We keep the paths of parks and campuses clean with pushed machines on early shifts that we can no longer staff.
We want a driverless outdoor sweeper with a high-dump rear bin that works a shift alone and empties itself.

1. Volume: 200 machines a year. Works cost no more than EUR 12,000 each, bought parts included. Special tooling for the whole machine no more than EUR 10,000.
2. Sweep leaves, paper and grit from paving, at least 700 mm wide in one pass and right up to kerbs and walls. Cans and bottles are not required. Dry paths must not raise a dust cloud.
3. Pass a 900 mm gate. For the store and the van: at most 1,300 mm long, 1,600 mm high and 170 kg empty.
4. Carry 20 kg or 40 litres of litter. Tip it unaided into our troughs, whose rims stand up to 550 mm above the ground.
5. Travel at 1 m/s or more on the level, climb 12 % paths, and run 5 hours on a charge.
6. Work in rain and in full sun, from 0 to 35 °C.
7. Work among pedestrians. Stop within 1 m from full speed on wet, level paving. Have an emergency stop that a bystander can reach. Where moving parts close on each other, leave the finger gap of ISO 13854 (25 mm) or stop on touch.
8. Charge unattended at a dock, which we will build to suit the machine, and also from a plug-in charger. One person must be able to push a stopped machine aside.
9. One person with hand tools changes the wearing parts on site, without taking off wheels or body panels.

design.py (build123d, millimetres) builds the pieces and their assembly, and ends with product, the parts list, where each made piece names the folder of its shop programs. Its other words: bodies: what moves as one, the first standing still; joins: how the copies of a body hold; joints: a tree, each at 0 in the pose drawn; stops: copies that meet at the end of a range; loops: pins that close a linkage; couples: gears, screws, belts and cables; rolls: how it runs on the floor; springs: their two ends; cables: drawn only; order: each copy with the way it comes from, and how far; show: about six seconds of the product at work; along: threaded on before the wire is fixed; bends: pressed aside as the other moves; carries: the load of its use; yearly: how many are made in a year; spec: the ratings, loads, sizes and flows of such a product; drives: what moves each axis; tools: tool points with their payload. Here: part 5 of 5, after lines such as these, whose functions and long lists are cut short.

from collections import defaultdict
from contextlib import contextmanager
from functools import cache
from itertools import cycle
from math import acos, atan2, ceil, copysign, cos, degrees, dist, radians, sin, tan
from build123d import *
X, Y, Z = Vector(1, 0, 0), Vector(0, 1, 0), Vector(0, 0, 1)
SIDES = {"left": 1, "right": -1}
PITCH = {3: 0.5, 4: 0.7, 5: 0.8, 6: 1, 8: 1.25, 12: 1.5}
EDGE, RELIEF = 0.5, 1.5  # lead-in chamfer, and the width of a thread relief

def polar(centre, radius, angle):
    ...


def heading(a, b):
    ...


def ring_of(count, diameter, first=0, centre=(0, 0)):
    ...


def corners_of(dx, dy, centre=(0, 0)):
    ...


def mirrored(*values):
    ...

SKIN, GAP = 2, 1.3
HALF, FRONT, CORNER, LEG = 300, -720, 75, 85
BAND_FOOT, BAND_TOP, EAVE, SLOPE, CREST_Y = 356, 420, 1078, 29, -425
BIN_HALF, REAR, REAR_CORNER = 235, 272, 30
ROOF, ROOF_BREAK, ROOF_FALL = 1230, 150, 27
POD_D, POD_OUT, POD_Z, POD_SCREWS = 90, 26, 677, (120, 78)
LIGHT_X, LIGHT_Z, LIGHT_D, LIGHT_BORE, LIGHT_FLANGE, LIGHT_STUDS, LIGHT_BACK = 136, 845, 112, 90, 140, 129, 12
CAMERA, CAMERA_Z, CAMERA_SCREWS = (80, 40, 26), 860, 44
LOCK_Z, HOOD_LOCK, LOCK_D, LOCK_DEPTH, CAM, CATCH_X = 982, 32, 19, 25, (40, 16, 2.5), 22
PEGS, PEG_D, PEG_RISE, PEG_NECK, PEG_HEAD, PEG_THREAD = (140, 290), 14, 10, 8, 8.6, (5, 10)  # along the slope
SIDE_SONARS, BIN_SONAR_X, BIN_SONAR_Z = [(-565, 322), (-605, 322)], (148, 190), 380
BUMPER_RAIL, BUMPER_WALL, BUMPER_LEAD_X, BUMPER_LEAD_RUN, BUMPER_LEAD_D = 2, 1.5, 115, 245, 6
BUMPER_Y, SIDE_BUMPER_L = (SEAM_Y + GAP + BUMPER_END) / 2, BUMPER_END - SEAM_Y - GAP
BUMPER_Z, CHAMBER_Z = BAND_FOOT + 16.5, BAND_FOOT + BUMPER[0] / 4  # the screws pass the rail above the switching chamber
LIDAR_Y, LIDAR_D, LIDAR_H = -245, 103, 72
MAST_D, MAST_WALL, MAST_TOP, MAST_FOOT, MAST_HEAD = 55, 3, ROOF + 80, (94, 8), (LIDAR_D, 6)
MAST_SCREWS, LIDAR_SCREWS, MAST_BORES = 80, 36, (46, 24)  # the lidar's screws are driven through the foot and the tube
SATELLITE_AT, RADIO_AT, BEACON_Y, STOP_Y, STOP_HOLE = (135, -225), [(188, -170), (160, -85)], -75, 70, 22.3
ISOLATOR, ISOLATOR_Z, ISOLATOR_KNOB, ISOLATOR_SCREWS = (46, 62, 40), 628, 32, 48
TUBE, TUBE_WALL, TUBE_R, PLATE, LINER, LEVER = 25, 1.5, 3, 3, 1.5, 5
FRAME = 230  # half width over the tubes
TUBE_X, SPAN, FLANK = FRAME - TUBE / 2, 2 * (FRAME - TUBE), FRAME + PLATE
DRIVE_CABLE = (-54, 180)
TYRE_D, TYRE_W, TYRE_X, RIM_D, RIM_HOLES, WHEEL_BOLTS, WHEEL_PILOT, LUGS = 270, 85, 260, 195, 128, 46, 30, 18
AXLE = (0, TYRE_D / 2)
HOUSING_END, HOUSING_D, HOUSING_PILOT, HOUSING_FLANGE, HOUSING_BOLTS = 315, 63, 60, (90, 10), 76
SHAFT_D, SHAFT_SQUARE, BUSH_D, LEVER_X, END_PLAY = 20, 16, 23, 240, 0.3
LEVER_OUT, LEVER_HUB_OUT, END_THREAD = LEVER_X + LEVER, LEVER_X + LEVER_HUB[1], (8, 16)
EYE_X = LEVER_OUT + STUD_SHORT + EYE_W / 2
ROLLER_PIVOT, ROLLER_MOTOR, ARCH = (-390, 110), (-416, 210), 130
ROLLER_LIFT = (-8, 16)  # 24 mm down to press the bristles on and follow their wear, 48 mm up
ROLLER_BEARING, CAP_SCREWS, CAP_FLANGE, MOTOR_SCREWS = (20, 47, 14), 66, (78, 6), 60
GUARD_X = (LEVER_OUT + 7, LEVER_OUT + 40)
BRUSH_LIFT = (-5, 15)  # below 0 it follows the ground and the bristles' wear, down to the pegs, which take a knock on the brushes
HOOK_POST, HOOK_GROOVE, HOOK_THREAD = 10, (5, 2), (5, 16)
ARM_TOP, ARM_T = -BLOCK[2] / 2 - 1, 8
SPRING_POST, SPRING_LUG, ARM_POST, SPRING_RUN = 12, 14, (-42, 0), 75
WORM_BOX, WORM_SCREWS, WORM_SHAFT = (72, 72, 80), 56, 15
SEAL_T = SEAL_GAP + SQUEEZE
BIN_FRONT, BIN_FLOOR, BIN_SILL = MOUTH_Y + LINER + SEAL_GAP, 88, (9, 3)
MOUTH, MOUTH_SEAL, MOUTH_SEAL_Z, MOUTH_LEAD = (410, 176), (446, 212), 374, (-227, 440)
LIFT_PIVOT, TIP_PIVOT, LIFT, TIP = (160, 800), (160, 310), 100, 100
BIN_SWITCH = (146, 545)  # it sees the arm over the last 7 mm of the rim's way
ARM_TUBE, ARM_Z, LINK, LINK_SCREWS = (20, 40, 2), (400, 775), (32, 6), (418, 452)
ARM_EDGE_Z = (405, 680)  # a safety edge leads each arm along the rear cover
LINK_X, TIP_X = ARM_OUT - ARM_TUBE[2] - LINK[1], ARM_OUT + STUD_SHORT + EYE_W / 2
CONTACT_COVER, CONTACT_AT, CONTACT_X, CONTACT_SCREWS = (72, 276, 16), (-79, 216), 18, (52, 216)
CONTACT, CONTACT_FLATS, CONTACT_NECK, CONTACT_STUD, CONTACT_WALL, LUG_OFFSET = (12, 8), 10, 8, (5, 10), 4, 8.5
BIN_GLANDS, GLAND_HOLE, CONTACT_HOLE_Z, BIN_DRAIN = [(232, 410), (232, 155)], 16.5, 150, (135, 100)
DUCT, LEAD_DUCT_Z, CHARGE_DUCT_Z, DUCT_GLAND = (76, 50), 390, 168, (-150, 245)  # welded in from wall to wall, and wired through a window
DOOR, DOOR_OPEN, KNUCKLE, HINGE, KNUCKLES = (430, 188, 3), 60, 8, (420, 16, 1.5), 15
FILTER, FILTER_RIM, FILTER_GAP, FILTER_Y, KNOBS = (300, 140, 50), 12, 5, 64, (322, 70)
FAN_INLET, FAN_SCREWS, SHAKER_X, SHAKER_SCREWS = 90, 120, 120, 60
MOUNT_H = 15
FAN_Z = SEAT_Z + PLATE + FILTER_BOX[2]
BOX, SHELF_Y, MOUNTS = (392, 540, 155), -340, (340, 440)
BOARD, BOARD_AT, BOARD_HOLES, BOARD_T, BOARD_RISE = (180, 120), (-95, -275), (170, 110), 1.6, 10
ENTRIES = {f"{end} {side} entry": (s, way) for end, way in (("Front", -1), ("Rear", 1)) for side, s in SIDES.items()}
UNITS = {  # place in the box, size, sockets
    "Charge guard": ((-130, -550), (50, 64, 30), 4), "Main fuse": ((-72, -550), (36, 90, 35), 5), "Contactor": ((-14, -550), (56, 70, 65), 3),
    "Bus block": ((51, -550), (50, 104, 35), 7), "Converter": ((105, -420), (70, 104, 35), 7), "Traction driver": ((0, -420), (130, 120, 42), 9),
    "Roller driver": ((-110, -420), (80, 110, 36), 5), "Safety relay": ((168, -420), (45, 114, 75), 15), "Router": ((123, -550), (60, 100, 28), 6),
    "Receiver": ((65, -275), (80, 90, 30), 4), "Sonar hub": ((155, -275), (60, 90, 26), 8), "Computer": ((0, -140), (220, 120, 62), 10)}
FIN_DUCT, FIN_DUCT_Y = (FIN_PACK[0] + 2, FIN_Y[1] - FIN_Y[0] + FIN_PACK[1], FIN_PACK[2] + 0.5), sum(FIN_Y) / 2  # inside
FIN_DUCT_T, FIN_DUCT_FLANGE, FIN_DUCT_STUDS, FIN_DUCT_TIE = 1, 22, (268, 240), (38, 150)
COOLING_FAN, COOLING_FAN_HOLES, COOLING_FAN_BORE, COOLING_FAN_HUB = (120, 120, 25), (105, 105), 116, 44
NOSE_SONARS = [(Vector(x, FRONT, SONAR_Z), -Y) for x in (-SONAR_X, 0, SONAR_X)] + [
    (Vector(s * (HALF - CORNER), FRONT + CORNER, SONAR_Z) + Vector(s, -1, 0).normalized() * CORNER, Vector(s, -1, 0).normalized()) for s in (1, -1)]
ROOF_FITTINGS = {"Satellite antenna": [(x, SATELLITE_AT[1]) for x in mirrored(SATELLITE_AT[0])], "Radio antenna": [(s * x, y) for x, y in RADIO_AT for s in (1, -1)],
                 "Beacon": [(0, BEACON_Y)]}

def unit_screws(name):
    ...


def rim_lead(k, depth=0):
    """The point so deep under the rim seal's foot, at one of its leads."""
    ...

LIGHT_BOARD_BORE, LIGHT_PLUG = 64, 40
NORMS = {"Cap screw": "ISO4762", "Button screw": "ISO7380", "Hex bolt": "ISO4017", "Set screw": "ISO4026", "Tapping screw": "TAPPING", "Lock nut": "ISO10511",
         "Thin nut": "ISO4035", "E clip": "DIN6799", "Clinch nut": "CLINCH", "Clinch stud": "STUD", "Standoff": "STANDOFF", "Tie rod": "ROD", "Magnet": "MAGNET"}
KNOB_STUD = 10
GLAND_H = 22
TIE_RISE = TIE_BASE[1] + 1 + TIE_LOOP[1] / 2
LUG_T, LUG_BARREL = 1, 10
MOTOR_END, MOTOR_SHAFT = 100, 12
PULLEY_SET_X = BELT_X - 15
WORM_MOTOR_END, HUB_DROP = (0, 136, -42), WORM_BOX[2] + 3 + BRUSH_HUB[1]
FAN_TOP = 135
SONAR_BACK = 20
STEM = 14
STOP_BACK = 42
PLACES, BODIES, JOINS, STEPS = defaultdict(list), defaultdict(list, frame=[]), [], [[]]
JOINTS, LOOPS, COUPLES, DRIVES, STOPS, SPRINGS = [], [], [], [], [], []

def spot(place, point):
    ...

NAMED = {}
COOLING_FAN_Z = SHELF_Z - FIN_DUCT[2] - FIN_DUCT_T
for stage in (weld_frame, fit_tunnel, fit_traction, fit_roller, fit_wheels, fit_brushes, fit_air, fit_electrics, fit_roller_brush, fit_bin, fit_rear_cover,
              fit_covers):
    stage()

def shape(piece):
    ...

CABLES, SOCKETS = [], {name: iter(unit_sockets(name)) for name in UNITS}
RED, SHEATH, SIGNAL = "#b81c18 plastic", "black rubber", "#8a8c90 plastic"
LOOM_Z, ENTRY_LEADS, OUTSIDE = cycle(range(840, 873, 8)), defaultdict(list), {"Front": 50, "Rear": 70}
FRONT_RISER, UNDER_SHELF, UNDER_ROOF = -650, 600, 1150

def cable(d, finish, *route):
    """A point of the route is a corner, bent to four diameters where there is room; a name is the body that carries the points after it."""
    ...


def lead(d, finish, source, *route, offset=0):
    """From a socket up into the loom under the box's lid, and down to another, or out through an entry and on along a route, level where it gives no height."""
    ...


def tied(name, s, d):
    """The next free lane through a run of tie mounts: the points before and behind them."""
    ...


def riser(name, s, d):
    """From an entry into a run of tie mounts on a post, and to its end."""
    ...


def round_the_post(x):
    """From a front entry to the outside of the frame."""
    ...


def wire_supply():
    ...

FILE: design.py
def wire_drives():
    for side, s in SIDES.items():
        for d, finish, shift, x, radius in ((8, SHEATH, 3, 100, 40), (5, SIGNAL, -5, 32, 30)):
            hole, down, (top, foot) = polar(DRIVE_CABLE, shift, 28), riser("rear", s, d), tied("wheel", s, d)
            lead(d, finish, "Traction driver", *down, (down[-1].X, top.Y, UNDER_SHELF - 30), (top.X, top.Y, UNDER_SHELF - 50), foot, (s * (TYRE_X - 7), *hole),
                 (s * (FRAME - 16), *hole), (s * x, *hole), (s * x, *polar(AXLE, radius, heading(AXLE, hole))))
        motor = lambda inward: spot(NAMED[f"{side} brush"], Vector(WORM_MOTOR_END) - (s * inward, 20, 0))
        lead(6, SHEATH, f"{side} brush", *riser("front", s, 6), (s * 243, FRONT_RISER, 455), (s * 243, -606, 430), (s * 243, -606, 355), (s * 150, -590, 345),
             (s * 120, -575, 290), f"{side} brush arm", motor(100), motor(29))
        gearbox = lambda out: spot(NAMED[f"{side} lift"], (0, 65 + out, -29))
        lead(6, SHEATH, f"{side} lift", round_the_post(s * 245), *tied("lift", s, 6), gearbox(45), f"{side} lift case", gearbox(0))
        barrel = lambda out: spot(NAMED[f"{side} tip"], (0, -17 - out, -30))
        lead(5, SHEATH, f"{side} tip", *tied("arm", s, 5), (s * TIP_X, 30, 815), (s * TIP_X, 95, 860), "bin arms", (s * TIP_X, 140, 830),
             f"{side} tip case", barrel(24), barrel(0))
        x, y = s * (LEVER_X + ARM_TUBE[0] / 2), LIFT_PIVOT[0] - ARM_TUBE[1] / 2 - SEAL_T / 2
        lead(3, SIGNAL, "Safety relay", *tied("arm", s, 3), (s * 268, 30, 822), (s * 268, 95, 855), "bin arms", (s * 256, y - 4, 830), (x, y, 780), (x, y, ARM_EDGE_Z[1]))
    for s, d, finish, shift in ((1, 8, SHEATH, -8), (-1, 4, SIGNAL, 8)):
        y, z, down = ROLLER_MOTOR[0] + shift, ROLLER_MOTOR[1], riser("rear", s, d)
        lead(d, finish, "Roller driver", *down, (s * 160, -130, UNDER_SHELF - 20), (60 + shift, -380, UNDER_SHELF - 60), (60 + shift, -380, 350), (shift, -380, 290),
             "roller arms", (30, y, z), (MOTOR_END, y, z))
    gearbox = lambda name, out: spot(NAMED[name], (0, 44 + out, -29))
    lead(5, SHEATH, "roller lift", *riser("rear", -1, 5), (-190, -130, UNDER_SHELF - 10), (-EYE_X, -215, UNDER_SHELF - 50), (-EYE_X, -215, 340), "roller lift case",
         gearbox("roller lift", 30), gearbox("roller lift", 0))
    lead(5, SHEATH, "brush lift", *riser("front", -1, 5), (-250, FRONT_RISER, 470), (-EYE_X, -500, 470), "brush lift case", gearbox("brush lift", 30), gearbox("brush lift", 0))
    lead(7, SHEATH, "Bus block", (-12, FILTER_Y, FAN_Z + FAN_TOP))
    lead(4, SIGNAL, "fan", (12, FILTER_Y, FAN_Z + FAN_TOP))
    lead(4, SHEATH, "shaker", (SHAKER_X, FILTER_Y, FAN_Z + 48))


def chain(sonars, body="frame"):
    """Jumpers from sonar to sonar; gives the last two points of the lead to the first."""
    back = lambda sonar, out, z: sonar[0] - sonar[1] * (SONAR_BACK + out) + Z * z
    for a, b in zip(sonars, sonars[1:]):
        cable(3, SHEATH, body, back(a, 0, -4), back(a, 16, -4), back(b, 16, 4), back(b, 0, 4))
    return back(sonars[0], 16, 4), back(sonars[0], 0, 4)


def wire_bin():
    """Down the inside of the right arm, round the tip pivot, and in at the glands."""
    def down_the_arm(d, dy, gland, shift):
        x, y, out, hub = -LEVER_X - 7, LIFT_PIVOT[0] + dy, -BIN_HALF - 40 - shift, LIFT_PIVOT[0] + dy + copysign(14, dy)
        return [*tied("arm", -1, d), (-262, 30, 830 + shift), (-262, 100, 865 + shift), "bin arms", (x - 7, hub, 840 + shift),
                (x - 7, hub, 789), (x - 7, y, 778), (x - 7, y, 700), (x, y, 500), (x, y, 385),
                (x, 125 + shift, 350), (x - 26, 110 + shift, 300), (x - 26, 125 + shift, 265 + shift), "bin", (out, 185, 255 + shift), (out, gland[0] + 10, 260),
                (out, *gland), (-BIN_HALF + 25, *gland)]

    sonars = [(Vector(x, REAR, BIN_SONAR_Z), Y) for x in sorted(mirrored(*BIN_SONAR_X))]
    to_sonars, to_door, to_seals = [down_the_arm(3, 11.7 + shift, lane, shift) for shift, lane in zip((0, 3.2, -3.2), ring_of(3, 3.6, -90, BIN_GLANDS[0]))]
    corner, end = chain(sonars, "bin")
    lead(3, SHEATH, "Sonar hub", *to_sonars, (corner.X - 8, *to_sonars[-1][1:]), corner - Y * 8, end)
    (x, y), top = DUCT_GLAND, LEAD_DUCT_Z + DUCT[0] / 2 + GLAND_H
    out_of_duct = lambda dx: [(x + dx, y, BIN_GLANDS[0][1] - 6), (x + dx, y, top + 25)]
    gearbox = lambda out: spot(NAMED["door"], (0, 44 + out, -29))
    lead(3, SHEATH, "door", *to_door, *out_of_duct(-1.6), gearbox(25), "door case", gearbox(0))
    lead(3, SIGNAL, "Safety relay", *to_seals, *out_of_duct(1.6), rim_lead(1, 30), rim_lead(1))
    (x, z), y = MOUTH_LEAD, rim_lead(0).Y
    cable(3, SIGNAL, "bin", rim_lead(0), (x, y, z + 15), (x, y - 15, z), (x, BIN_FRONT, z))
    for s in SIDES.values():  # the charger's plus and minus
        way, x = down_the_arm(3.4, 2.5 * s - 11, polar(BIN_GLANDS[1], 1.7 * s, 90), 3.4 * s), CONTACT_AT[0]
        inside, lug = REAR + CONTACT_COVER[2] / 2 - 1, CONTACT_AT[1] - CONTACT_COVER[1] / 2 + CONTACT_WALL + LUG_BARREL
        lead(3.4, SHEATH, "Charge guard", *way, (x + 3 * s, BIN_GLANDS[1][0] + 4, CONTACT_HOLE_Z + 4), (x + 3 * s, inside, CONTACT_HOLE_Z + 2), (x + 3 * s, inside, lug + 34),
             (x + s * (CONTACT_X - LUG_OFFSET), inside, lug + 12), (x + s * (CONTACT_X - LUG_OFFSET), inside, lug))
        lead(4, SIGNAL, "Safety relay", (s * 190, 30), (s * 190, BIN_SWITCH[0], 660), (s * 190, *BIN_SWITCH), (s * (FLANK - STEM), *BIN_SWITCH))


def wire_sensors():
    def to_roof(d, finish, source, x, y, z):
        lead(d, finish, source, *riser("roof", 1 if x >= 0 else -1, d), (x, y, UNDER_ROOF), (x, y, z))

    to_roof(7, SIGNAL, "Computer", 0, LIDAR_Y, MAST_TOP)
    to_roof(5, SIGNAL, "Safety relay", 0, STOP_Y, ROOF - STOP_BACK)
    for piece, source in (("Satellite antenna", "Receiver"), ("Radio antenna", "Router"), ("Beacon", "beacon")):
        for place in ROOF_FITTINGS[piece]:
            to_roof(3, SHEATH, source, *place, ROOF - STEM)
    lead(4, SIGNAL, "Computer", (0, 70, 765), (0, REAR - 40, 765), (0, REAR - 40, POD_Z), (0, REAR + POD_OUT - SONAR_BACK, POD_Z))
    lead(4, SIGNAL, "Computer", (30, FRONT_RISER, 760), (0, FRONT_RISER - 25, 760), "front cover", (0, FRONT_RISER - 35, CAMERA_Z), (0, FRONT, CAMERA_Z))
    for s in SIDES.values():
        x, z = s * LIGHT_X, LIGHT_Z - LIGHT_PLUG
        lead(4, SHEATH, "lights", (s * 80, FRONT_RISER, 720), (s * 120, FRONT_RISER - 15, 720), "front cover", (x, FRONT_RISER - 25, z),
             (x, FRONT + SKIN + LIGHT_BACK + BOARD_T, z), offset=2.5 * s)
        y = BUMPER_Y - BUMPER_LEAD_RUN
        lead(4, SIGNAL, "Safety relay", *riser("front", s, 4), (s * 275, FRONT_RISER, 460), (s * 275, y, 430), (s * 275, y, CHAMBER_Z), (s * (HALF + BUMPER_RAIL), y, CHAMBER_Z))
    lead(4, SIGNAL, "Safety relay", *riser("front", 1, 4), (TUBE_X - 15, FRONT + 55, BAND_TOP - 5), (BUMPER_LEAD_X, FRONT + 45, BAND_TOP - 5), (BUMPER_LEAD_X, FRONT + 45, CHAMBER_Z),
         (BUMPER_LEAD_X, FRONT - BUMPER_RAIL, CHAMBER_Z))
    corner, end = chain(sorted(NOSE_SONARS, key=lambda sonar: -sonar[0].X))
    lead(3, SHEATH, "Sonar hub", *riser("front", 1, 3), corner + Z * 35, corner, end)
    for s in SIDES.values():
        corner, end = chain([(Vector(s * HALF, *p), X * s) for p in SIDE_SONARS])
        lead(3, SHEATH, "Sonar hub", *riser("front", s, 3), (corner.X, FRONT_RISER, 470), (corner.X, corner.Y, 450), corner, end)


def wire_cooling():
    x, y, z = FIN_DUCT_TIE[0], SHELF_Y + BOX[1] / 2 + OUTSIDE["Rear"], COOLING_FAN_Z - TIE_RISE
    lead(4, SHEATH, "Computer", (x, y, z), (x, FIN_DUCT_Y + COOLING_FAN[1] / 2, z))


for loom in (wire_supply, wire_drives, wire_bin, wire_sensors, wire_cooling):
    loom()


if __name__ == "__main__":
    assembly = Compound(children=[
        *[place * shape("Base rail") for place in PLACES["Base rail"]],  # Base rail
        *[place * shape("Nose tube") for place in PLACES["Nose tube"]],  # Nose tube
        *[place * shape("Cross tube") for place in PLACES["Cross tube"]],  # Cross tube
        *[place * shape("Castor post") for place in PLACES["Castor post"]],  # Castor post
        *[place * shape("Castor plate") for place in PLACES["Castor plate"]],  # Castor plate
        *[place * shape("Battery tray") for place in PLACES["Battery tray"]],  # Battery tray
        *[place * shape("Weld nut") for place in PLACES["Weld nut"]],  # Weld nut
        *[place * shape("Front post") for place in PLACES["Front post"]],  # Front post
        *[place * shape("Mid post") for place in PLACES["Mid post"]],  # Mid post
        *[place * shape("Front stay") for place in PLACES["Front stay"]],  # Front stay
        *[place * shape("Slope rail") for place in PLACES["Slope rail"]],  # Slope rail
        *[place * shape("Ramp") for place in PLACES["Ramp"]],  # Ramp
        *[place * shape("Side plate") for place in PLACES["Side plate"]],  # Side plate
        *[place * shape("Bush boss") for place in PLACES["Bush boss"]],  # Bush boss
        *[place * shape("Stop peg") for place in PLACES["Stop peg"]],  # Stop peg
        *[place * shape("Clinch nut M5") for place in PLACES["Clinch nut M5"]],  # Clinch nut M5
        *[place * shape("Tunnel hood") for place in PLACES["Tunnel hood"]],  # Tunnel hood
        *[place * shape("Plate tie") for place in PLACES["Plate tie"]],  # Plate tie
        *[place * shape("Rear post") for place in PLACES["Rear post"]],  # Rear post
        *[place * shape("Rear stay") for place in PLACES["Rear stay"]],  # Rear stay
        *[place * shape("Roof rail") for place in PLACES["Roof rail"]],  # Roof rail
        *[place * shape("Lidar plate") for place in PLACES["Lidar plate"]],  # Lidar plate
        *[place * shape("Lock catch") for place in PLACES["Lock catch"]],  # Lock catch
        *[place * shape("Shelf angle") for place in PLACES["Shelf angle"]],  # Shelf angle
        *[place * shape("Pivot plate") for place in PLACES["Pivot plate"]],  # Pivot plate
        *[place * shape("Prop seat") for place in PLACES["Prop seat"]],  # Prop seat
        *[place * shape("Filter deck") for place in PLACES["Filter deck"]],  # Filter deck
        *[place * shape("Outrigger") for place in PLACES["Outrigger"]],  # Outrigger
        *[place * shape("Fork cheek") for place in PLACES["Fork cheek"]],  # Fork cheek
        *[place * shape("Panel post") for place in PLACES["Panel post"]],  # Panel post
        *[place * shape("Closure stay") for place in PLACES["Closure stay"]],  # Closure stay
        *[place * shape("Switch panel") for place in PLACES["Switch panel"]],  # Switch panel
        *[place * shape("Long stud") for place in PLACES["Long stud"]],  # Long stud
        *[place * shape("Pivot bush") for place in PLACES["Pivot bush"]],  # Pivot bush
        *[place * shape("Cable bush") for place in PLACES["Cable bush"]],  # Cable bush
        *[place * shape("Hood grommet") for place in PLACES["Hood grommet"]],  # Hood grommet
        *[place * shape("Tie mount") for place in PLACES["Tie mount"]],  # Tie mount
        *[place * shape("Front flap") for place in PLACES["Front flap"]],  # Front flap
        *[place * shape("Flap strap") for place in PLACES["Flap strap"]],  # Flap strap
        *[place * shape("Button screw M4x12") for place in PLACES["Button screw M4x12"]],  # Button screw M4x12
        *[place * shape("Lock nut M4") for place in PLACES["Lock nut M4"]],  # Lock nut M4
        *[place * shape("Rear flap") for place in PLACES["Rear flap"]],  # Rear flap
        *[place * shape("Traction gearmotor") for place in PLACES["Traction gearmotor"]],  # Traction gearmotor
        *[place * shape("Traction output") for place in PLACES["Traction output"]],  # Traction output
        *[place * shape("Axle housing") for place in PLACES["Axle housing"]],  # Axle housing
        *[place * shape("Axle bearing outer") for place in PLACES["Axle bearing outer"]],  # Axle bearing outer
        *[place * shape("Axle bearing inner") for place in PLACES["Axle bearing inner"]],  # Axle bearing inner
        *[place * shape("Lip seal") for place in PLACES["Lip seal"]],  # Lip seal
        *[place * shape("Axle") for place in PLACES["Axle"]],  # Axle
        *[place * shape("Circlip") for place in PLACES["Circlip"]],  # Circlip
        *[place * shape("Axle key") for place in PLACES["Axle key"]],  # Axle key
        *[place * shape("Cap screw M6x25") for place in PLACES["Cap screw M6x25"]],  # Cap screw M6x25
        *[place * shape("Cross shaft") for place in PLACES["Cross shaft"]],  # Cross shaft
        *[place * shape("Roller door") for place in PLACES["Roller door"]],  # Roller door
        *[place * shape("Skirt") for place in PLACES["Skirt"]],  # Skirt
        *[place * shape("Skirt strap") for place in PLACES["Skirt strap"]],  # Skirt strap
        *[place * shape("Button screw M5x8") for place in PLACES["Button screw M5x8"]],  # Button screw M5x8
        *[place * shape("Shim") for place in PLACES["Shim"]],  # Shim
        *[place * shape("Drive arm") for place in PLACES["Drive arm"]],  # Drive arm
        *[place * shape("Lever hub") for place in PLACES["Lever hub"]],  # Lever hub
        *[place * shape("Bearing cap") for place in PLACES["Bearing cap"]],  # Bearing cap
        *[place * shape("Roller bearing outer") for place in PLACES["Roller bearing outer"]],  # Roller bearing outer
        *[place * shape("Roller bearing inner") for place in PLACES["Roller bearing inner"]],  # Roller bearing inner
        *[place * shape("Cap screw M5x12") for place in PLACES["Cap screw M5x12"]],  # Cap screw M5x12
        *[place * shape("End washer") for place in PLACES["End washer"]],  # End washer
        *[place * shape("Locking screw") for place in PLACES["Locking screw"]],  # Locking screw
        *[place * shape("Roller motor") for place in PLACES["Roller motor"]],  # Roller motor
        *[place * shape("Roller motor shaft") for place in PLACES["Roller motor shaft"]],  # Roller motor shaft
        *[place * shape("Cap screw M5x16") for place in PLACES["Cap screw M5x16"]],  # Cap screw M5x16
        *[place * shape("Roller shaft") for place in PLACES["Roller shaft"]],  # Roller shaft
        *[place * shape("Idler arm") for place in PLACES["Idler arm"]],  # Idler arm
        *[place * shape("Short stud") for place in PLACES["Short stud"]],  # Short stud
        *[place * shape("Pulley key") for place in PLACES["Pulley key"]],  # Pulley key
        *[place * shape("Roller pulley") for place in PLACES["Roller pulley"]],  # Roller pulley
        *[place * shape("Motor pulley") for place in PLACES["Motor pulley"]],  # Motor pulley
        *[place * shape("Set screw M4x6") for place in PLACES["Set screw M4x6"]],  # Set screw M4x6
        *[place * shape("Belt") for place in PLACES["Belt"]],  # Belt
        *[place * shape("Guard spacer") for place in PLACES["Guard spacer"]],  # Guard spacer
        *[place * shape("Belt guard") for place in PLACES["Belt guard"]],  # Belt guard
        *[place * shape("Small actuator") for place in PLACES["Small actuator"]],  # Small actuator
        *[place * shape("Small actuator rod") for place in PLACES["Small actuator rod"]],  # Small actuator rod
        *[place * shape("Float bush") for place in PLACES["Float bush"]],  # Float bush
        *[place * shape("E clip 8") for place in PLACES["E clip 8"]],  # E clip 8
        *[place * shape("Rim") for place in PLACES["Rim"]],  # Rim
        *[place * shape("Tyre") for place in PLACES["Tyre"]],  # Tyre
        *[place * shape("Cap screw M6x16") for place in PLACES["Cap screw M6x16"]],  # Cap screw M6x16
        *[place * shape("Castor top") for place in PLACES["Castor top"]],  # Castor top
        *[place * shape("Castor fork") for place in PLACES["Castor fork"]],  # Castor fork
        *[place * shape("Castor wheel") for place in PLACES["Castor wheel"]],  # Castor wheel
        *[place * shape("Hex bolt M8x20") for place in PLACES["Hex bolt M8x20"]],  # Hex bolt M8x20
        *[place * shape("Lock nut M8") for place in PLACES["Lock nut M8"]],  # Lock nut M8
        *[place * shape("Brush crank") for place in PLACES["Brush crank"]],  # Brush crank
        *[place * shape("Spring lug") for place in PLACES["Spring lug"]],  # Spring lug
        *[place * shape("Spring post") for place in PLACES["Spring post"]],  # Spring post
        *[place * shape("Lock nut M5") for place in PLACES["Lock nut M5"]],  # Lock nut M5
        *[place * shape("Yield block") for place in PLACES["Yield block"]],  # Yield block
        *[place * shape("Yield bush") for place in PLACES["Yield bush"]],  # Yield bush
        *[place * shape("Cap screw M6x12") for place in PLACES["Cap screw M6x12"]],  # Cap screw M6x12
        *[place * shape("Button screw M8x20") for place in PLACES["Button screw M8x20"]],  # Button screw M8x20
        *[place * shape("Brush arm") for place in PLACES["Brush arm"]],  # Brush arm
        *[place * shape("Yield pin") for place in PLACES["Yield pin"]],  # Yield pin
        *[place * shape("Brush gearmotor") for place in PLACES["Brush gearmotor"]],  # Brush gearmotor
        *[place * shape("Brush spindle") for place in PLACES["Brush spindle"]],  # Brush spindle
        *[place * shape("Button screw M5x16") for place in PLACES["Button screw M5x16"]],  # Button screw M5x16
        *[place * shape("Brush hub") for place in PLACES["Brush hub"]],  # Brush hub
        *[place * shape("Set screw M6x10") for place in PLACES["Set screw M6x10"]],  # Set screw M6x10
        *[place * shape("Brush disc") for place in PLACES["Brush disc"]],  # Brush disc
        *[place * shape("Brush bristles") for place in PLACES["Brush bristles"]],  # Brush bristles
        *[place * shape("Cap screw M6x30") for place in PLACES["Cap screw M6x30"]],  # Cap screw M6x30
        *[place * shape("E clip 12") for place in PLACES["E clip 12"]],  # E clip 12
        *[place * shape("Yield spring") for place in PLACES["Yield spring"]],  # Yield spring
        *[place * shape("Seat seal") for place in PLACES["Seat seal"]],  # Seat seal
        *[place * shape("Rubber mount") for place in PLACES["Rubber mount"]],  # Rubber mount
        *[place * shape("Filter seat") for place in PLACES["Filter seat"]],  # Filter seat
        *[place * shape("Filter box") for place in PLACES["Filter box"]],  # Filter box
        *[place * shape("Standoff M6x8") for place in PLACES["Standoff M6x8"]],  # Standoff M6x8
        *[place * shape("Fan") for place in PLACES["Fan"]],  # Fan
        *[place * shape("Impeller") for place in PLACES["Impeller"]],  # Impeller
        *[place * shape("Shaker") for place in PLACES["Shaker"]],  # Shaker
        *[place * shape("Filter") for place in PLACES["Filter"]],  # Filter
        *[place * shape("Filter gasket") for place in PLACES["Filter gasket"]],  # Filter gasket
        *[place * shape("Filter clamp") for place in PLACES["Filter clamp"]],  # Filter clamp
        *[place * shape("Star knob") for place in PLACES["Star knob"]],  # Star knob
        *[place * shape("Battery") for place in PLACES["Battery"]],  # Battery
        *[place * shape("Tie rod M6x245") for place in PLACES["Tie rod M6x245"]],  # Tie rod M6x245
        *[place * shape("Battery clamp") for place in PLACES["Battery clamp"]],  # Battery clamp
        *[place * shape("Lock nut M6") for place in PLACES["Lock nut M6"]],  # Lock nut M6
        *[place * shape("Electronics box") for place in PLACES["Electronics box"]],  # Electronics box
        *[place * shape("Box lug") for place in PLACES["Box lug"]],  # Box lug
        *[place * shape("Standoff M6x10") for place in PLACES["Standoff M6x10"]],  # Standoff M6x10
        *[place * shape("Front left entry") for place in PLACES["Front left entry"]],  # Front left entry
        *[place * shape("Front right entry") for place in PLACES["Front right entry"]],  # Front right entry
        *[place * shape("Rear left entry") for place in PLACES["Rear left entry"]],  # Rear left entry
        *[place * shape("Rear right entry") for place in PLACES["Rear right entry"]],  # Rear right entry
        *[place * shape("Box lid") for place in PLACES["Box lid"]],  # Box lid
        *[place * shape("Lid gasket") for place in PLACES["Lid gasket"]],  # Lid gasket
        *[place * shape("Knob seal") for place in PLACES["Knob seal"]],  # Knob seal
        *[place * shape("Standoff M3x10") for place in PLACES["Standoff M3x10"]],  # Standoff M3x10
        *[place * shape("Vehicle board") for place in PLACES["Vehicle board"]],  # Vehicle board
        *[place * shape("Cap screw M3x8") for place in PLACES["Cap screw M3x8"]],  # Cap screw M3x8
        *[place * shape("Charge guard") for place in PLACES["Charge guard"]],  # Charge guard
        *[place * shape("Main fuse") for place in PLACES["Main fuse"]],  # Main fuse
        *[place * shape("Contactor") for place in PLACES["Contactor"]],  # Contactor
        *[place * shape("Bus block") for place in PLACES["Bus block"]],  # Bus block
        *[place * shape("Converter") for place in PLACES["Converter"]],  # Converter
        *[place * shape("Traction driver") for place in PLACES["Traction driver"]],  # Traction driver
        *[place * shape("Roller driver") for place in PLACES["Roller driver"]],  # Roller driver
        *[place * shape("Safety relay") for place in PLACES["Safety relay"]],  # Safety relay
        *[place * shape("Router") for place in PLACES["Router"]],  # Router
        *[place * shape("Receiver") for place in PLACES["Receiver"]],  # Receiver
        *[place * shape("Sonar hub") for place in PLACES["Sonar hub"]],  # Sonar hub
        *[place * shape("Computer") for place in PLACES["Computer"]],  # Computer
        *[place * shape("Button screw M4x10") for place in PLACES["Button screw M4x10"]],  # Button screw M4x10
        *[place * shape("Fin pack") for place in PLACES["Fin pack"]],  # Fin pack
        *[place * shape("Fin duct") for place in PLACES["Fin duct"]],  # Fin duct
        *[place * shape("Clinch stud M4x35") for place in PLACES["Clinch stud M4x35"]],  # Clinch stud M4x35
        *[place * shape("Cooling fan") for place in PLACES["Cooling fan"]],  # Cooling fan
        *[place * shape("Cooling rotor") for place in PLACES["Cooling rotor"]],  # Cooling rotor
        *[place * shape("Fan guard") for place in PLACES["Fan guard"]],  # Fan guard
        *[place * shape("Isolator") for place in PLACES["Isolator"]],  # Isolator
        *[place * shape("Push button") for place in PLACES["Push button"]],  # Push button
        *[place * shape("Stop ring") for place in PLACES["Stop ring"]],  # Stop ring
        *[place * shape("Charge socket") for place in PLACES["Charge socket"]],  # Charge socket
        *[place * shape("Bin switch") for place in PLACES["Bin switch"]],  # Bin switch
        *[place * shape("Thin nut M12x1.5") for place in PLACES["Thin nut M12x1.5"]],  # Thin nut M12x1.5
        *[place * shape("Roller core") for place in PLACES["Roller core"]],  # Roller core
        *[place * shape("Roller bristles") for place in PLACES["Roller bristles"]],  # Roller bristles
        *[place * shape("Bin wall") for place in PLACES["Bin wall"]],  # Bin wall
        *[place * shape("Lead duct") for place in PLACES["Lead duct"]],  # Lead duct
        *[place * shape("Charge duct") for place in PLACES["Charge duct"]],  # Charge duct
        *[place * shape("Clinch nut M4") for place in PLACES["Clinch nut M4"]],  # Clinch nut M4
        *[place * shape("Duct lid") for place in PLACES["Duct lid"]],  # Duct lid
        *[place * shape("Duct gasket") for place in PLACES["Duct gasket"]],  # Duct gasket
        *[place * shape("Door cheek") for place in PLACES["Door cheek"]],  # Door cheek
        *[place * shape("Bin floor") for place in PLACES["Bin floor"]],  # Bin floor
        *[place * shape("Deflector") for place in PLACES["Deflector"]],  # Deflector
        *[place * shape("Bin rim") for place in PLACES["Bin rim"]],  # Bin rim
        *[place * shape("Bin sill") for place in PLACES["Bin sill"]],  # Bin sill
        *[place * shape("Mouth door") for place in PLACES["Mouth door"]],  # Mouth door
        *[place * shape("Hinge flap") for place in PLACES["Hinge flap"]],  # Hinge flap
        *[place * shape("Hinge leaf") for place in PLACES["Hinge leaf"]],  # Hinge leaf
        *[place * shape("Bin doubler") for place in PLACES["Bin doubler"]],  # Bin doubler
        *[place * shape("Pivot trunnion") for place in PLACES["Pivot trunnion"]],  # Pivot trunnion
        *[place * shape("Crank trunnion") for place in PLACES["Crank trunnion"]],  # Crank trunnion
        *[place * shape("Button screw M6x12") for place in PLACES["Button screw M6x12"]],  # Button screw M6x12
        *[place * shape("Skid strap") for place in PLACES["Skid strap"]],  # Skid strap
        *[place * shape("Button screw M5x12") for place in PLACES["Button screw M5x12"]],  # Button screw M5x12
        *[place * shape("Skid wheel") for place in PLACES["Skid wheel"]],  # Skid wheel
        *[place * shape("Shoulder screw") for place in PLACES["Shoulder screw"]],  # Shoulder screw
        *[place * shape("Snap gland") for place in PLACES["Snap gland"]],  # Snap gland
        *[place * shape("Sonar") for place in PLACES["Sonar"]],  # Sonar
        *[place * shape("Contact cover") for place in PLACES["Contact cover"]],  # Contact cover
        *[place * shape("Ring lug") for place in PLACES["Ring lug"]],  # Ring lug
        *[place * shape("Charge contact") for place in PLACES["Charge contact"]],  # Charge contact
        *[place * shape("Tapping screw 4.2x13") for place in PLACES["Tapping screw 4.2x13"]],  # Tapping screw 4.2x13
        *[place * shape("Door actuator") for place in PLACES["Door actuator"]],  # Door actuator
        *[place * shape("Door actuator rod") for place in PLACES["Door actuator rod"]],  # Door actuator rod
        *[place * shape("Clevis pin") for place in PLACES["Clevis pin"]],  # Clevis pin
        *[place * shape("Mouth seal") for place in PLACES["Mouth seal"]],  # Mouth seal
        *[place * shape("Rim seal") for place in PLACES["Rim seal"]],  # Rim seal
        *[place * shape("Arm head") for place in PLACES["Arm head"]],  # Arm head
        *[place * shape("Arm tube") for place in PLACES["Arm tube"]],  # Arm tube
        *[place * shape("Arm stud") for place in PLACES["Arm stud"]],  # Arm stud
        *[place * shape("Arm edge") for place in PLACES["Arm edge"]],  # Arm edge
        *[place * shape("Arm link") for place in PLACES["Arm link"]],  # Arm link
        *[place * shape("Button screw M6x8") for place in PLACES["Button screw M6x8"]],  # Button screw M6x8
        *[place * shape("Link bush") for place in PLACES["Link bush"]],  # Link bush
        *[place * shape("Tip actuator") for place in PLACES["Tip actuator"]],  # Tip actuator
        *[place * shape("Tip actuator rod") for place in PLACES["Tip actuator rod"]],  # Tip actuator rod
        *[place * shape("Lift actuator") for place in PLACES["Lift actuator"]],  # Lift actuator
        *[place * shape("Lift actuator rod") for place in PLACES["Lift actuator rod"]],  # Lift actuator rod
        *[place * shape("Rear cover") for place in PLACES["Rear cover"]],  # Rear cover
        *[place * shape("Roof") for place in PLACES["Roof"]],  # Roof
        *[place * shape("Satellite antenna") for place in PLACES["Satellite antenna"]],  # Satellite antenna
        *[place * shape("Radio antenna") for place in PLACES["Radio antenna"]],  # Radio antenna
        *[place * shape("Beacon") for place in PLACES["Beacon"]],  # Beacon
        *[place * shape("Beacon dome") for place in PLACES["Beacon dome"]],  # Beacon dome
        *[place * shape("Stop button") for place in PLACES["Stop button"]],  # Stop button
        *[place * shape("Camera pod") for place in PLACES["Camera pod"]],  # Camera pod
        *[place * shape("Rear camera") for place in PLACES["Rear camera"]],  # Rear camera
        *[place * shape("Exhaust tray") for place in PLACES["Exhaust tray"]],  # Exhaust tray
        *[place * shape("Exhaust hood") for place in PLACES["Exhaust hood"]],  # Exhaust hood
        *[place * shape("Fan collar") for place in PLACES["Fan collar"]],  # Fan collar
        *[place * shape("Mast gasket") for place in PLACES["Mast gasket"]],  # Mast gasket
        *[place * shape("Mast foot") for place in PLACES["Mast foot"]],  # Mast foot
        *[place * shape("Mast tube") for place in PLACES["Mast tube"]],  # Mast tube
        *[place * shape("Mast head") for place in PLACES["Mast head"]],  # Mast head
        *[place * shape("Lidar") for place in PLACES["Lidar"]],  # Lidar
        *[place * shape("Lidar window") for place in PLACES["Lidar window"]],  # Lidar window
        *[place * shape("Cap screw M4x16") for place in PLACES["Cap screw M4x16"]],  # Cap screw M4x16
        *[place * shape("Cap screw M5x14") for place in PLACES["Cap screw M5x14"]],  # Cap screw M5x14
        *[place * shape("Nose band") for place in PLACES["Nose band"]],  # Nose band
        *[place * shape("Nose ledge") for place in PLACES["Nose ledge"]],  # Nose ledge
        *[place * shape("Band tab") for place in PLACES["Band tab"]],  # Band tab
        *[place * shape("Front rail") for place in PLACES["Front rail"]],  # Front rail
        *[place * shape("Front edge") for place in PLACES["Front edge"]],  # Front edge
        *[place * shape("Left panel") for place in PLACES["Left panel"]],  # Left panel
        *[place * shape("Clinch stud M4x10") for place in PLACES["Clinch stud M4x10"]],  # Clinch stud M4x10
        *[place * shape("Left closure") for place in PLACES["Left closure"]],  # Left closure
        *[place * shape("Side rail") for place in PLACES["Side rail"]],  # Side rail
        *[place * shape("Side edge") for place in PLACES["Side edge"]],  # Side edge
        *[place * shape("Shoulder seal") for place in PLACES["Shoulder seal"]],  # Shoulder seal
        *[place * shape("Side pull") for place in PLACES["Side pull"]],  # Side pull
        *[place * shape("Belt hatch") for place in PLACES["Belt hatch"]],  # Belt hatch
        *[place * shape("Right panel") for place in PLACES["Right panel"]],  # Right panel
        *[place * shape("Seam strap") for place in PLACES["Seam strap"]],  # Seam strap
        *[place * shape("Right lower panel") for place in PLACES["Right lower panel"]],  # Right lower panel
        *[place * shape("Closure washer") for place in PLACES["Closure washer"]],  # Closure washer
        *[place * shape("Right closure") for place in PLACES["Right closure"]],  # Right closure
        *[place * shape("Front panel") for place in PLACES["Front panel"]],  # Front panel
        *[place * shape("Panel tongue") for place in PLACES["Panel tongue"]],  # Panel tongue
        *[place * shape("Hatch frame") for place in PLACES["Hatch frame"]],  # Hatch frame
        *[place * shape("Clinch stud M3x20") for place in PLACES["Clinch stud M3x20"]],  # Clinch stud M3x20
        *[place * shape("Light ring") for place in PLACES["Light ring"]],  # Light ring
        *[place * shape("Light centre") for place in PLACES["Light centre"]],  # Light centre
        *[place * shape("Light board") for place in PLACES["Light board"]],  # Light board
        *[place * shape("Lock nut M3") for place in PLACES["Lock nut M3"]],  # Lock nut M3
        *[place * shape("Magnet 6x5") for place in PLACES["Magnet 6x5"]],  # Magnet 6x5
        *[place * shape("Hatch") for place in PLACES["Hatch"]],  # Hatch
        *[place * shape("Depth camera") for place in PLACES["Depth camera"]],  # Depth camera
        *[place * shape("Camera glass") for place in PLACES["Camera glass"]],  # Camera glass
        *[place * shape("Front pull") for place in PLACES["Front pull"]],  # Front pull
        *[place * shape("Eave seal") for place in PLACES["Eave seal"]],  # Eave seal
        *[place * shape("Lock barrel") for place in PLACES["Lock barrel"]],  # Lock barrel
        *[place * shape("Lock plug") for place in PLACES["Lock plug"]],  # Lock plug
        *[place * shape("Lock ring") for place in PLACES["Lock ring"]],  # Lock ring
        *[place * shape("Lock cam") for place in PLACES["Lock cam"]],  # Lock cam
        *[place * shape("Cam washer") for place in PLACES["Cam washer"]],  # Cam washer
        *[place * shape("Hood") for place in PLACES["Hood"]],  # Hood
        *[place * shape("Clinch stud M5x10") for place in PLACES["Clinch stud M5x10"]],  # Clinch stud M5x10
        *[place * shape("Hood peg") for place in PLACES["Hood peg"]],  # Hood peg
        *[place * shape("Crest seal") for place in PLACES["Crest seal"]],  # Crest seal
        *[place * shape("Keys") for place in PLACES["Keys"]],  # Keys
    ])

MAGENTA, BLACK, GREY, FRAME_BLACK = "#e6127d paint", "#101012 paint", "#474d59 paint", "#26282c paint"
STEEL, STRONG_STEEL, SHEET_STEEL, SHEET_ALLOY, ALLOY = "mild steel S235", "structural steel S355", "steel DC01", "aluminium 5052-H32", "aluminium 6061-T6"
MADE = [
    (STEEL, FRAME_BLACK, "Base rail, Nose tube, Cross tube, Front post, Mid post, Rear post, Slope rail, Roof rail, Front stay, Rear stay, Outrigger, Shelf angle, "
                         "Plate tie, Bush boss, Lidar plate, Lock catch, Fork cheek, Panel post, Battery tray, Arm tube, Castor post, Castor plate, Stop peg, Prop seat"),
    (STRONG_STEEL, FRAME_BLACK, "Side plate, Pivot plate, Long stud, Short stud, Arm stud, Drive arm, Idler arm, Brush crank, Spring lug, Arm head, Lever hub"),
    (SHEET_STEEL, FRAME_BLACK, "Tunnel hood, Ramp, Filter deck, Switch panel, Closure stay"),
    (SHEET_ALLOY, FRAME_BLACK, "Roller door, Belt guard, Electronics box, Box lug, Box lid"),
    (STEEL, MAGENTA, "Nose band, Nose ledge, Band tab"),
    (STEEL, "zinc steel", "Flap strap, Skirt strap, Arm link, Bin doubler, Battery clamp"),
    (STRONG_STEEL, "zinc steel", "Brush arm, Yield pin, Skid strap"),
    ("steel C45", "zinc steel", "Axle, Cross shaft, Roller shaft, Pivot trunnion, Crank trunnion"),
    ("stainless steel 303", "stainless steel", "Spring post"),
    ("spring steel", "zinc steel", "Yield spring"),
    ("brass C360", "nickel", "Charge contact"),
    (ALLOY, "aluminium", "Axle housing, Bearing cap, Yield block, Brush hub, Hood peg"),
    (ALLOY, GREY, "Mast foot, Mast tube, Mast head"),
    (SHEET_ALLOY, "aluminium", "Filter box, Filter seat, Filter clamp, Duct lid, Exhaust hood, Exhaust tray, Fin duct"),
    ("aluminium 1050-H14", "aluminium", "Fin pack"),
    (SHEET_ALLOY, MAGENTA, "Left panel, Right panel, Right lower panel, Seam strap, Belt hatch, Hood"),
    (SHEET_ALLOY, BLACK, "Front panel, Panel tongue, Hatch frame, Light centre"),
    (SHEET_STEEL, BLACK, "Hatch"),
    (SHEET_ALLOY, GREY, "Rear cover, Roof, Bin wall, Bin floor, Bin rim, Deflector, Bin sill, Lead duct, Charge duct, Mouth door, Door cheek, "
                        "Left closure, Right closure"),
    ("acetal (POM)", "#d8d8d4 plastic", "Pivot bush, Skid wheel"),
    ("acrylic", "#f6f4ea plastic", "Light ring"),
    ("PA12", "#1c1c20 plastic", "Contact cover"),
    ("PA12", "#474d59 plastic", "Camera pod"),
    ("rubber EPDM", "black rubber", "Front flap, Rear flap, Skirt, Mast gasket"),
    ("foam", "black rubber", "Duct gasket"),
    ("FR4", "green", "Vehicle board, Light board")]


def thread(size, start, depth, way=-Z, male=False, pitch=None):
    return {"male": male, "d": size, "pitch": pitch or PITCH[size], "from": start, "to": Vector(start) + way * depth}


def bought(name, finish, material, grams, threads=(), **more):
    return {"bought": name, "finish": finish, "material": material, "grams": grams, **({"threads": list(threads)} if threads else {}), **more}


def pair(first, second, name, *parts):
    return {piece: bought(name, *part) for piece, part in zip((first, second), parts)}


def electric(piece, name, finish, grams):
    x, y = UNITS[piece][0]
    return {piece: bought(f"{name}, rated to 70 C", finish, "aluminium" if "plastic" not in finish else "PC", grams,
                          [thread(4, (sx - x, sy - y, 0), 10, Z) for sx, sy in unit_screws(piece)])}


DARK, STEM_THREAD, PANEL_THREAD = "#18181a plastic", [thread(12, (0, 0, 0), STEM, male=True)], [thread(22, (0, 0, 0), 15, male=True, pitch=1)]
BOUGHT = {
    **{piece: {"bought": f"{NORMS[piece.rsplit(' ', 1)[0]]} {piece.split()[-1]}"} for piece in PLACES if piece.rsplit(" ", 1)[0] in NORMS},
    **pair("Axle bearing inner", "Axle bearing outer", "sealed ball bearing 6205-2RS", ("steel", "bearing steel", 40), ("steel", "bearing steel", 88)),
    **pair("Roller bearing inner", "Roller bearing outer", "sealed ball bearing 6204-2RS", ("steel", "bearing steel", 32), ("steel", "bearing steel", 74)),
    "Lip seal": bought("shaft seal 32 x 52 x 7", "black rubber", "rubber NBR", 14),
    "Circlip": bought("circlip DIN 471 25 x 1.2", "blackened steel", "spring steel", 2, flexible=True),
    "Axle key": bought("parallel key DIN 6885 A 8 x 7 x 32", "steel", "steel C45", 13),
    "Pulley key": bought("parallel key DIN 6885 A 6 x 6 x 14", "steel", "steel C45", 4),
    "Locking screw": bought("button screw ISO 7380 M8 x 16, 10.9, with a locking patch", "zinc steel", "steel", 10, [thread(8, (0, 0, 0), 16, male=True)]),
    "End washer": bought("large washer ISO 7093 for M8", "zinc steel", "steel", 6),
    "Cam washer": bought("large washer ISO 7093 for M4", "zinc steel", "steel", 1),
    "Closure washer": bought("large washer ISO 7093 for M5", "zinc steel", "steel", 1.5),
    "Knob seal": bought("bonded seal for M6, 6.7 x 11 x 1", "zinc steel", "steel and rubber", 0.5),
    "Shim": bought("shim ring DIN 988 20 x 28", "steel", "steel", 5),
    "Float bush": bought("plain bronze bush 10 x 12 x 16", "bronze", "bronze", 5),
    "Yield bush": bought("flanged polymer bush 16 x 18 x 12", "#3c3c3c plastic", "PA6", 1),
    "Link bush": bought("flanged polymer bush 16 x 18 x 7", "#3c3c3c plastic", "PA6", 1),
    "Clevis pin": bought("grooved clevis pin 10 x 30", "zinc steel", "steel", 22),
    "Shoulder screw": bought("shoulder screw ISO 7379 8 x 16", "zinc steel", "steel", 14, [thread(6, (0, 0, 0), 11, male=True)]),

    "Guard spacer": bought("hexagon spacer M5 x 40, male and female", "zinc steel", "steel", 17,
                           [thread(5, (0, 0, 0), LEVER, male=True), thread(5, (0, 0, GUARD_X[1] - LEVER_OUT), 10)]),
    "Snap gland": bought("split snap-in cable gland for a 16.5 mm hole, with an insert for three leads", "#8a8c90 plastic", "PA6", 7),
    "Cable bush": bought("snap-in nylon cable bush for a 20 mm hole", DARK, "PA6", 1),
    "Tie mount": bought("self-adhesive cable clamp: base 19 x 19 with a cable tie", DARK, "PA6", 2),
    "Hood grommet": bought("rubber grommet 8 x 15 for 1.5 mm sheet", "black rubber", "rubber EPDM", 1),
    "Ring lug": bought("crimp ring terminal M5, 4 mm2, angled", "tin", "copper", 2),
    "Crest seal": bought("self-adhesive soft EPDM foam strip 15 x 12", "black rubber", "foam", 10),
    "Eave seal": bought("self-adhesive soft EPDM foam strip 24 x 8", "black rubber", "foam", 15),
    "Shoulder seal": bought("self-adhesive soft EPDM foam strip 10 x 8", "black rubber", "foam", 6),
    "Lid gasket": bought("self-adhesive soft EPDM foam strip 8 x 5, joined to a ring", "black rubber", "foam", 10),
    **{name: bought("split snap-in cable entry frame 147 x 58 with grommets, IP65", DARK, "PA6", 70) for name in ENTRIES},
    "Fan collar": bought("self-adhesive soft EPDM foam strip 6 x 7, joined to a ring", "black rubber", "foam", 2),
    "Seat seal": bought("self-adhesive soft EPDM foam strip 10 x 22, joined to a ring", "black rubber", "foam", 30),
    "Weld nut": bought("weld nut DIN 929 M6", "steel", STEEL, 3, [thread(6, (0, 0, 5), 5)]),
    "Star knob": bought("star knob with stud M6 x 10", DARK, "steel", 12, [thread(6, (0, 0, 0), KNOB_STUD, male=True)]),
    "Rubber mount": bought("anti-vibration mount 20 x 15 with two M5 threads", "black rubber", "steel and rubber", 12,
                           [thread(5, (0, 0, MOUNT_H), 7), thread(5, (0, 0, 0), 7, Z)]),
    **pair("Tyre", "Rim", "solid rubber wheel 270 x 85 on an alloy rim", ("#3e4046 rubber", "rubber NR", 2300), ("#e8e8e8 paint", "aluminium", 900)),
    **pair("Traction gearmotor", "Traction output", "brushless planetary gear motor 24 V 250 W 30:1 with hollow shaft, brake and 1000-line encoder",
           ("#303236 paint", "aluminium", 4100, [thread(6, (*p, FRAME), 16) for p in ring_of(4, HOUSING_BOLTS, 45)]), ("steel", "steel", 400)),
    **{piece: bought("swivel castor 125 mm, 200 kg", *part) for piece, part in (("Castor top", ("zinc steel", "steel", 400)),
        ("Castor fork", ("zinc steel", "steel", 600)), ("Castor wheel", ("#d8300c plastic", "TPU", 500)))},
    **pair("Roller core", "Roller bristles", "half shell of a split roller brush 250 x 440", (DARK, "PP", 450), ("#d8c850 plastic", "nylon bristles", 550)),
    **pair("Roller motor", "Roller motor shaft", "brushless motor 24 V 300 W 3000 rpm with Hall sensors",
           ("#303236 paint", "aluminium", 2500, [thread(5, (*p, LEVER_X), 12) for p in ring_of(4, MOTOR_SCREWS, 45)]), ("steel", "steel", 75)),
    "Motor pulley": bought("timing pulley HTD 18-5M-15", "aluminium", "aluminium", 30, [thread(4, (11, 0, PULLEY_SET_X), 5, -X)]),
    "Roller pulley": bought("timing pulley HTD 72-5M-15", "aluminium", "aluminium", 260),
    "Belt": bought("timing belt HTD 670-5M-15", "black rubber", "rubber CR", 35),
    **pair("Brush gearmotor", "Brush spindle", "worm gear motor 24 V 60 W 30:1",
           ("#77777a paint", "aluminium", 1600, [thread(5, (*p, 0), 12) for p in corners_of(WORM_SCREWS, WORM_SCREWS)]),
           ("steel", "steel", 100, [thread(8, (0, 0, 0.5 - HUB_DROP), 17, Z)])),
    **pair("Brush disc", "Brush bristles", "side brush 330 mm", ("#e6dcbc plastic", "PP", 190), ("#141414 plastic", "nylon bristles", 350)),
    **pair("Small actuator", "Small actuator rod", "linear actuator 24 V 2 A 500 N, stroke 50, with slotted eye, end switches and potentiometer",
           ("aluminium", "aluminium", 620), ("stainless steel", "stainless steel", 140)),
    **pair("Door actuator", "Door actuator rod", "linear actuator 24 V 1 A 500 N, stroke 50, IP66, with end switches and potentiometer",
           ("aluminium", "aluminium", 560), ("stainless steel", "stainless steel", 140)),
    **pair("Hinge leaf", "Hinge flap", "continuous hinge 32 x 420, half swaged, weld-on", (GREY, SHEET_ALLOY, 65), (GREY, SHEET_ALLOY, 50)),
    **pair("Lift actuator", "Lift actuator rod", "linear actuator 24 V 3 A 2000 N, stroke 250, with end switches and potentiometer",
           ("#303236 paint", "aluminium", 1500), ("stainless steel", "stainless steel", 450)),
    **pair("Tip actuator", "Tip actuator rod", "tubular linear actuator 24 V 2 A 1000 N, stroke 110, with end switches and potentiometer",
           ("#ececec paint", "aluminium", 800), ("stainless steel", "stainless steel", 280)),
    "Rim seal": bought("sealing safety edge 10 x 13.5, 8k2, self-adhesive, joined to a ring", "black rubber", "rubber EPDM", 130),
    "Mouth seal": bought("sealing safety edge 10 x 13.5, 8k2, self-adhesive, joined to a frame", "black rubber", "rubber EPDM", 110),
    "Arm edge": bought("safety edge 10 x 13.5, 8k2, self-adhesive, 275 long", "black rubber", "rubber EPDM", 25),
    "Bin switch": bought("inductive safety switch 12 V, two outputs, M12 stem", DARK, "PBT", 20, STEM_THREAD),
    **pair("Filter", "Filter gasket", "pleated panel filter 300 x 140 x 50 with flange and gasket", ("#eeeadc plastic", "polyester", 320), ("black rubber", "foam", 10)),
    **pair("Fan", "Impeller", "centrifugal blower with brushless motor 24 V 200 W and its own driver",
           ("#303236 paint", "aluminium", 1500, [thread(5, (*p, 0), 8, Z) for p in ring_of(4, FAN_SCREWS, 45)]), (DARK, "PA6-GF30", 200)),
    **pair("Cooling fan", "Cooling rotor", "axial fan 120 x 120 x 25, brushless, 12 V 5 W, IP68, 170 m3/h, 65 Pa, with speed input and tacho",
           (DARK, "PBT-GF30", 140), (DARK, "PBT-GF30", 60)),
    "Fan guard": bought("wire finger guard for a 120 mm fan", "stainless steel", "stainless steel", 30),
    "Shaker": bought("vibration motor 24 V 15 W", "#303236 paint", "aluminium", 350, [thread(5, (0, y, 0), 10, Z) for y in mirrored(SHAKER_SCREWS / 2)]),
    "Battery": bought("LiFePO4 battery 25.6 V 100 Ah, IP65, with protection, thermistor, CAN, sealed terminals and carrying straps", "#24446c paint", "steel", 20500),
    "Isolator": bought("battery isolator switch 48 V 100 A, IP67 with sealed terminals, for a panel", "#b02018 plastic", "PC", 150,
                       [thread(4, (0, y, 0), 10) for y in mirrored(ISOLATOR_SCREWS / 2)]),
    **electric("Main fuse", "fuse holder with fuses 58 V 80 A, 15 A and 5 A", DARK, 70),
    **electric("Charge guard", "two-input ideal diode module 24 V 50 A with fuses 40 A and 15 A", DARK, 120),
    **electric("Contactor", "contactor 100 A, coil 12 V 4 W, with precharge", DARK, 350),
    **electric("Bus block", "fused two-pole distribution block 100 A", DARK, 200),
    **electric("Converter", "DC converter 24 V to 12 V 10 A with fused outputs", "aluminium", 300),
    **electric("Traction driver", "dual brushless driver 24 V 2 x 25 A with brake outputs and CAN", "#202226 paint", 650),
    **electric("Roller driver", "brushless driver 24 V 30 A with CAN", "#202226 paint", 320),
    **electric("Safety relay", "programmable two-channel safety relay 12 V 3 W with 8k2 inputs, speed monitor and CAN", "#e8c020 plastic", 260),
    **electric("Router", "4G and WiFi router 12 V 5 W", "#202226 paint", 200),
    **electric("Receiver", "dual-antenna GNSS receiver with inertial unit 12 V 3 W", "aluminium", 220),
    **electric("Sonar hub", "16-channel sonar controller 12 V 2 W", DARK, 110),
    **electric("Computer", "navigation computer, cooled through its base plate, 12 V 45 W", "#202226 paint", 1500),
    "Sonar": bought("ultrasonic sensor 40 kHz 12 V, 0.15 to 2.5 m, on a LIN bus, snap-in 20 mm", DARK, "PBT", 15),
    "Rear camera": bought("rear camera 12 V 1 W, snap-in 20 mm", DARK, "PBT", 15),
    "Front pull": bought("snap-in flush pull 80 x 32", DARK, "ABS", 14),
    "Side pull": bought("snap-in flush pull 120 x 32", DARK, "ABS", 20),
    **pair("Lock barrel", "Lock plug", "cam lock 19 x 25 with detent", ("chrome", "zinc", 30, [thread(LOCK_D, (0, 0, 0), LOCK_DEPTH - 1, male=True, pitch=1)]),
           ("chrome", "zinc", 20, [thread(4, (0, 0, 0.2 - LOCK_DEPTH - CAM[2]), 11, Z)])),
    "Lock ring": bought("lock nut M19 x 1", "zinc steel", "steel", 6, [thread(LOCK_D, (0, 0, 4), 4, pitch=1)]),
    "Lock cam": bought("straight cam 40 mm", "zinc steel", "steel", 13),
    "Keys": bought("pair of keys on a ring", "nickel", "brass", 16),
    **pair("Depth camera", "Camera glass", "depth camera 5 V 3 W", ("#e4e4e4 paint", "aluminium", 90,
        [thread(3, (x, 0, 0), 8, Z) for x in mirrored(CAMERA_SCREWS / 2)]), (DARK, "glass", 10)),
    **pair("Lidar", "Lidar window", "16-beam lidar 12 V 9 W", ("aluminium", "aluminium", 780, [thread(4, (*p, 0), 10, Z) for p in ring_of(4, LIDAR_SCREWS, 45)]),
           ("#1c2440 plastic", "PC", 50)),
    "Satellite antenna": bought("GNSS puck antenna, M12 stem", DARK, "ASA", 90, STEM_THREAD),
    "Radio antenna": bought("4G or WiFi puck antenna, M12 stem", DARK, "ASA", 25, STEM_THREAD),
    **pair("Beacon", "Beacon dome", "warning beacon with sounder 24 V 3 W, M12 stem", (DARK, "ASA", 50, STEM_THREAD), ("#f06a6a plastic", "PC", 20)),
    "Stop button": bought("emergency stop button 22 mm, two break contacts", "#d01010 plastic", "PA6", 50, PANEL_THREAD),
    "Push button": bought("push button 22 mm, 24 V 5 A, two make contacts, potted, IP67", "#2858b0 plastic", "PA6", 30, PANEL_THREAD),
    "Charge socket": bought("two-pole panel socket 22 mm, 48 V 15 A, potted, IP67, with cap", DARK, "PA6", 30, PANEL_THREAD),
    "Stop ring": bought("panel nut M22 x 1", DARK, "PA6", 3, [thread(22, (0, 0, 7), 7, pitch=1)]),
    "Front rail": bought("dovetail rail 21 x 2 for a safety edge, drilled and bent to R75", "aluminium", "aluminium", 78),
    "Side rail": bought("dovetail rail 21 x 2 for a safety edge, drilled", "aluminium", "aluminium", 60),
    "Front edge": bought("clip-on safety edge 24 x 12, 8k2, 730 long", "#f0a030 rubber", "rubber EPDM", 100),
    "Side edge": bought("clip-on safety edge 24 x 12, 8k2, 550 long", "#f0a030 rubber", "rubber EPDM", 75)}
PLANNED = {  # threads between made pieces
    "Spring post": {"threads": [thread(HOOK_THREAD[0], (0, 0, -RELIEF), HOOK_THREAD[1] - RELIEF, male=True)]},
    "Spring lug": {"threads": [thread(5, (0, 0, LEVER / 2), LEVER)]},
    "Brush arm": {"threads": [thread(5, (*ARM_POST, ARM_T / 2), ARM_T)]}}


def bin_at(lift, tip, door=0):
    return {"bin lift": lift, "bin tip": tip, "bin door": door}


def brooms_at(brushes, roller):
    """They hang at the ends of their slots."""
    return {"brush lift": brushes, "roller lift": roller, "brush lift float": 0, "roller lift float": 0}


product = {
    "name": "Driverless outdoor sweeper",
    "yearly": 200,
    "pieces": {**{piece: {"folder": piece.lower().replace(" ", "_"), "material": material, "finish": finish, **PLANNED.get(piece, {})}
                  for material, finish, pieces in MADE for piece in pieces.split(", ")}, **BOUGHT},
    "bodies": BODIES, "joins": JOINS, "joints": JOINTS, "loops": LOOPS, "couples": COUPLES, "stops": STOPS, "springs": SPRINGS, "drives": DRIVES,
    "rolls": {"along": -Y, "wheels": [["left wheel", "Tyre-1"], ["right wheel", "Tyre-2"], ["castor wheel", "Castor wheel-1"]]},
    "tools": [{"on": "Bin floor-1", "at": [0, 150, 200], "payload_kg": 20}],
    "carries": [{"on": ["Bin floor-1"], "newtons": 200}],
    "bends": [[f"Hood grommet-{k}", f"Hood peg-{k}"] for k in range(1, 2 * len(PEGS) + 1)],
    "cables": CABLES,
    "order": STEPS[0],
    "show": [{"light": True, "seconds": 0.2},
             {"move": bin_at(0, 0, DOOR_OPEN), "seconds": 0.3},
             {"move": {"roll": 400, "left brush": 720, "right brush": 720, "roller": 1440, "fan": 2160}, "seconds": 1.6, "steady": True},
             {"move": bin_at(0, 0) | brooms_at(BRUSH_LIFT[1], ROLLER_LIFT[1]), "seconds": 0.5},
             {"move": bin_at(18, 0), "seconds": 0.3},
             {"move": bin_at(47, 24), "seconds": 0.5},
             {"move": bin_at(LIFT, TIP), "seconds": 0.8},
             {"move": bin_at(LIFT, 0, DOOR_OPEN), "seconds": 1},  # it dumps into a skip or trough whose rim is under 600
             {"move": bin_at(LIFT, 0), "seconds": 0.3},
             {"move": bin_at(0, 0) | brooms_at(0, 0), "seconds": 1}],
    "spec": {"grams": 130000, "volts": 25.6, "run_hours": 5}}
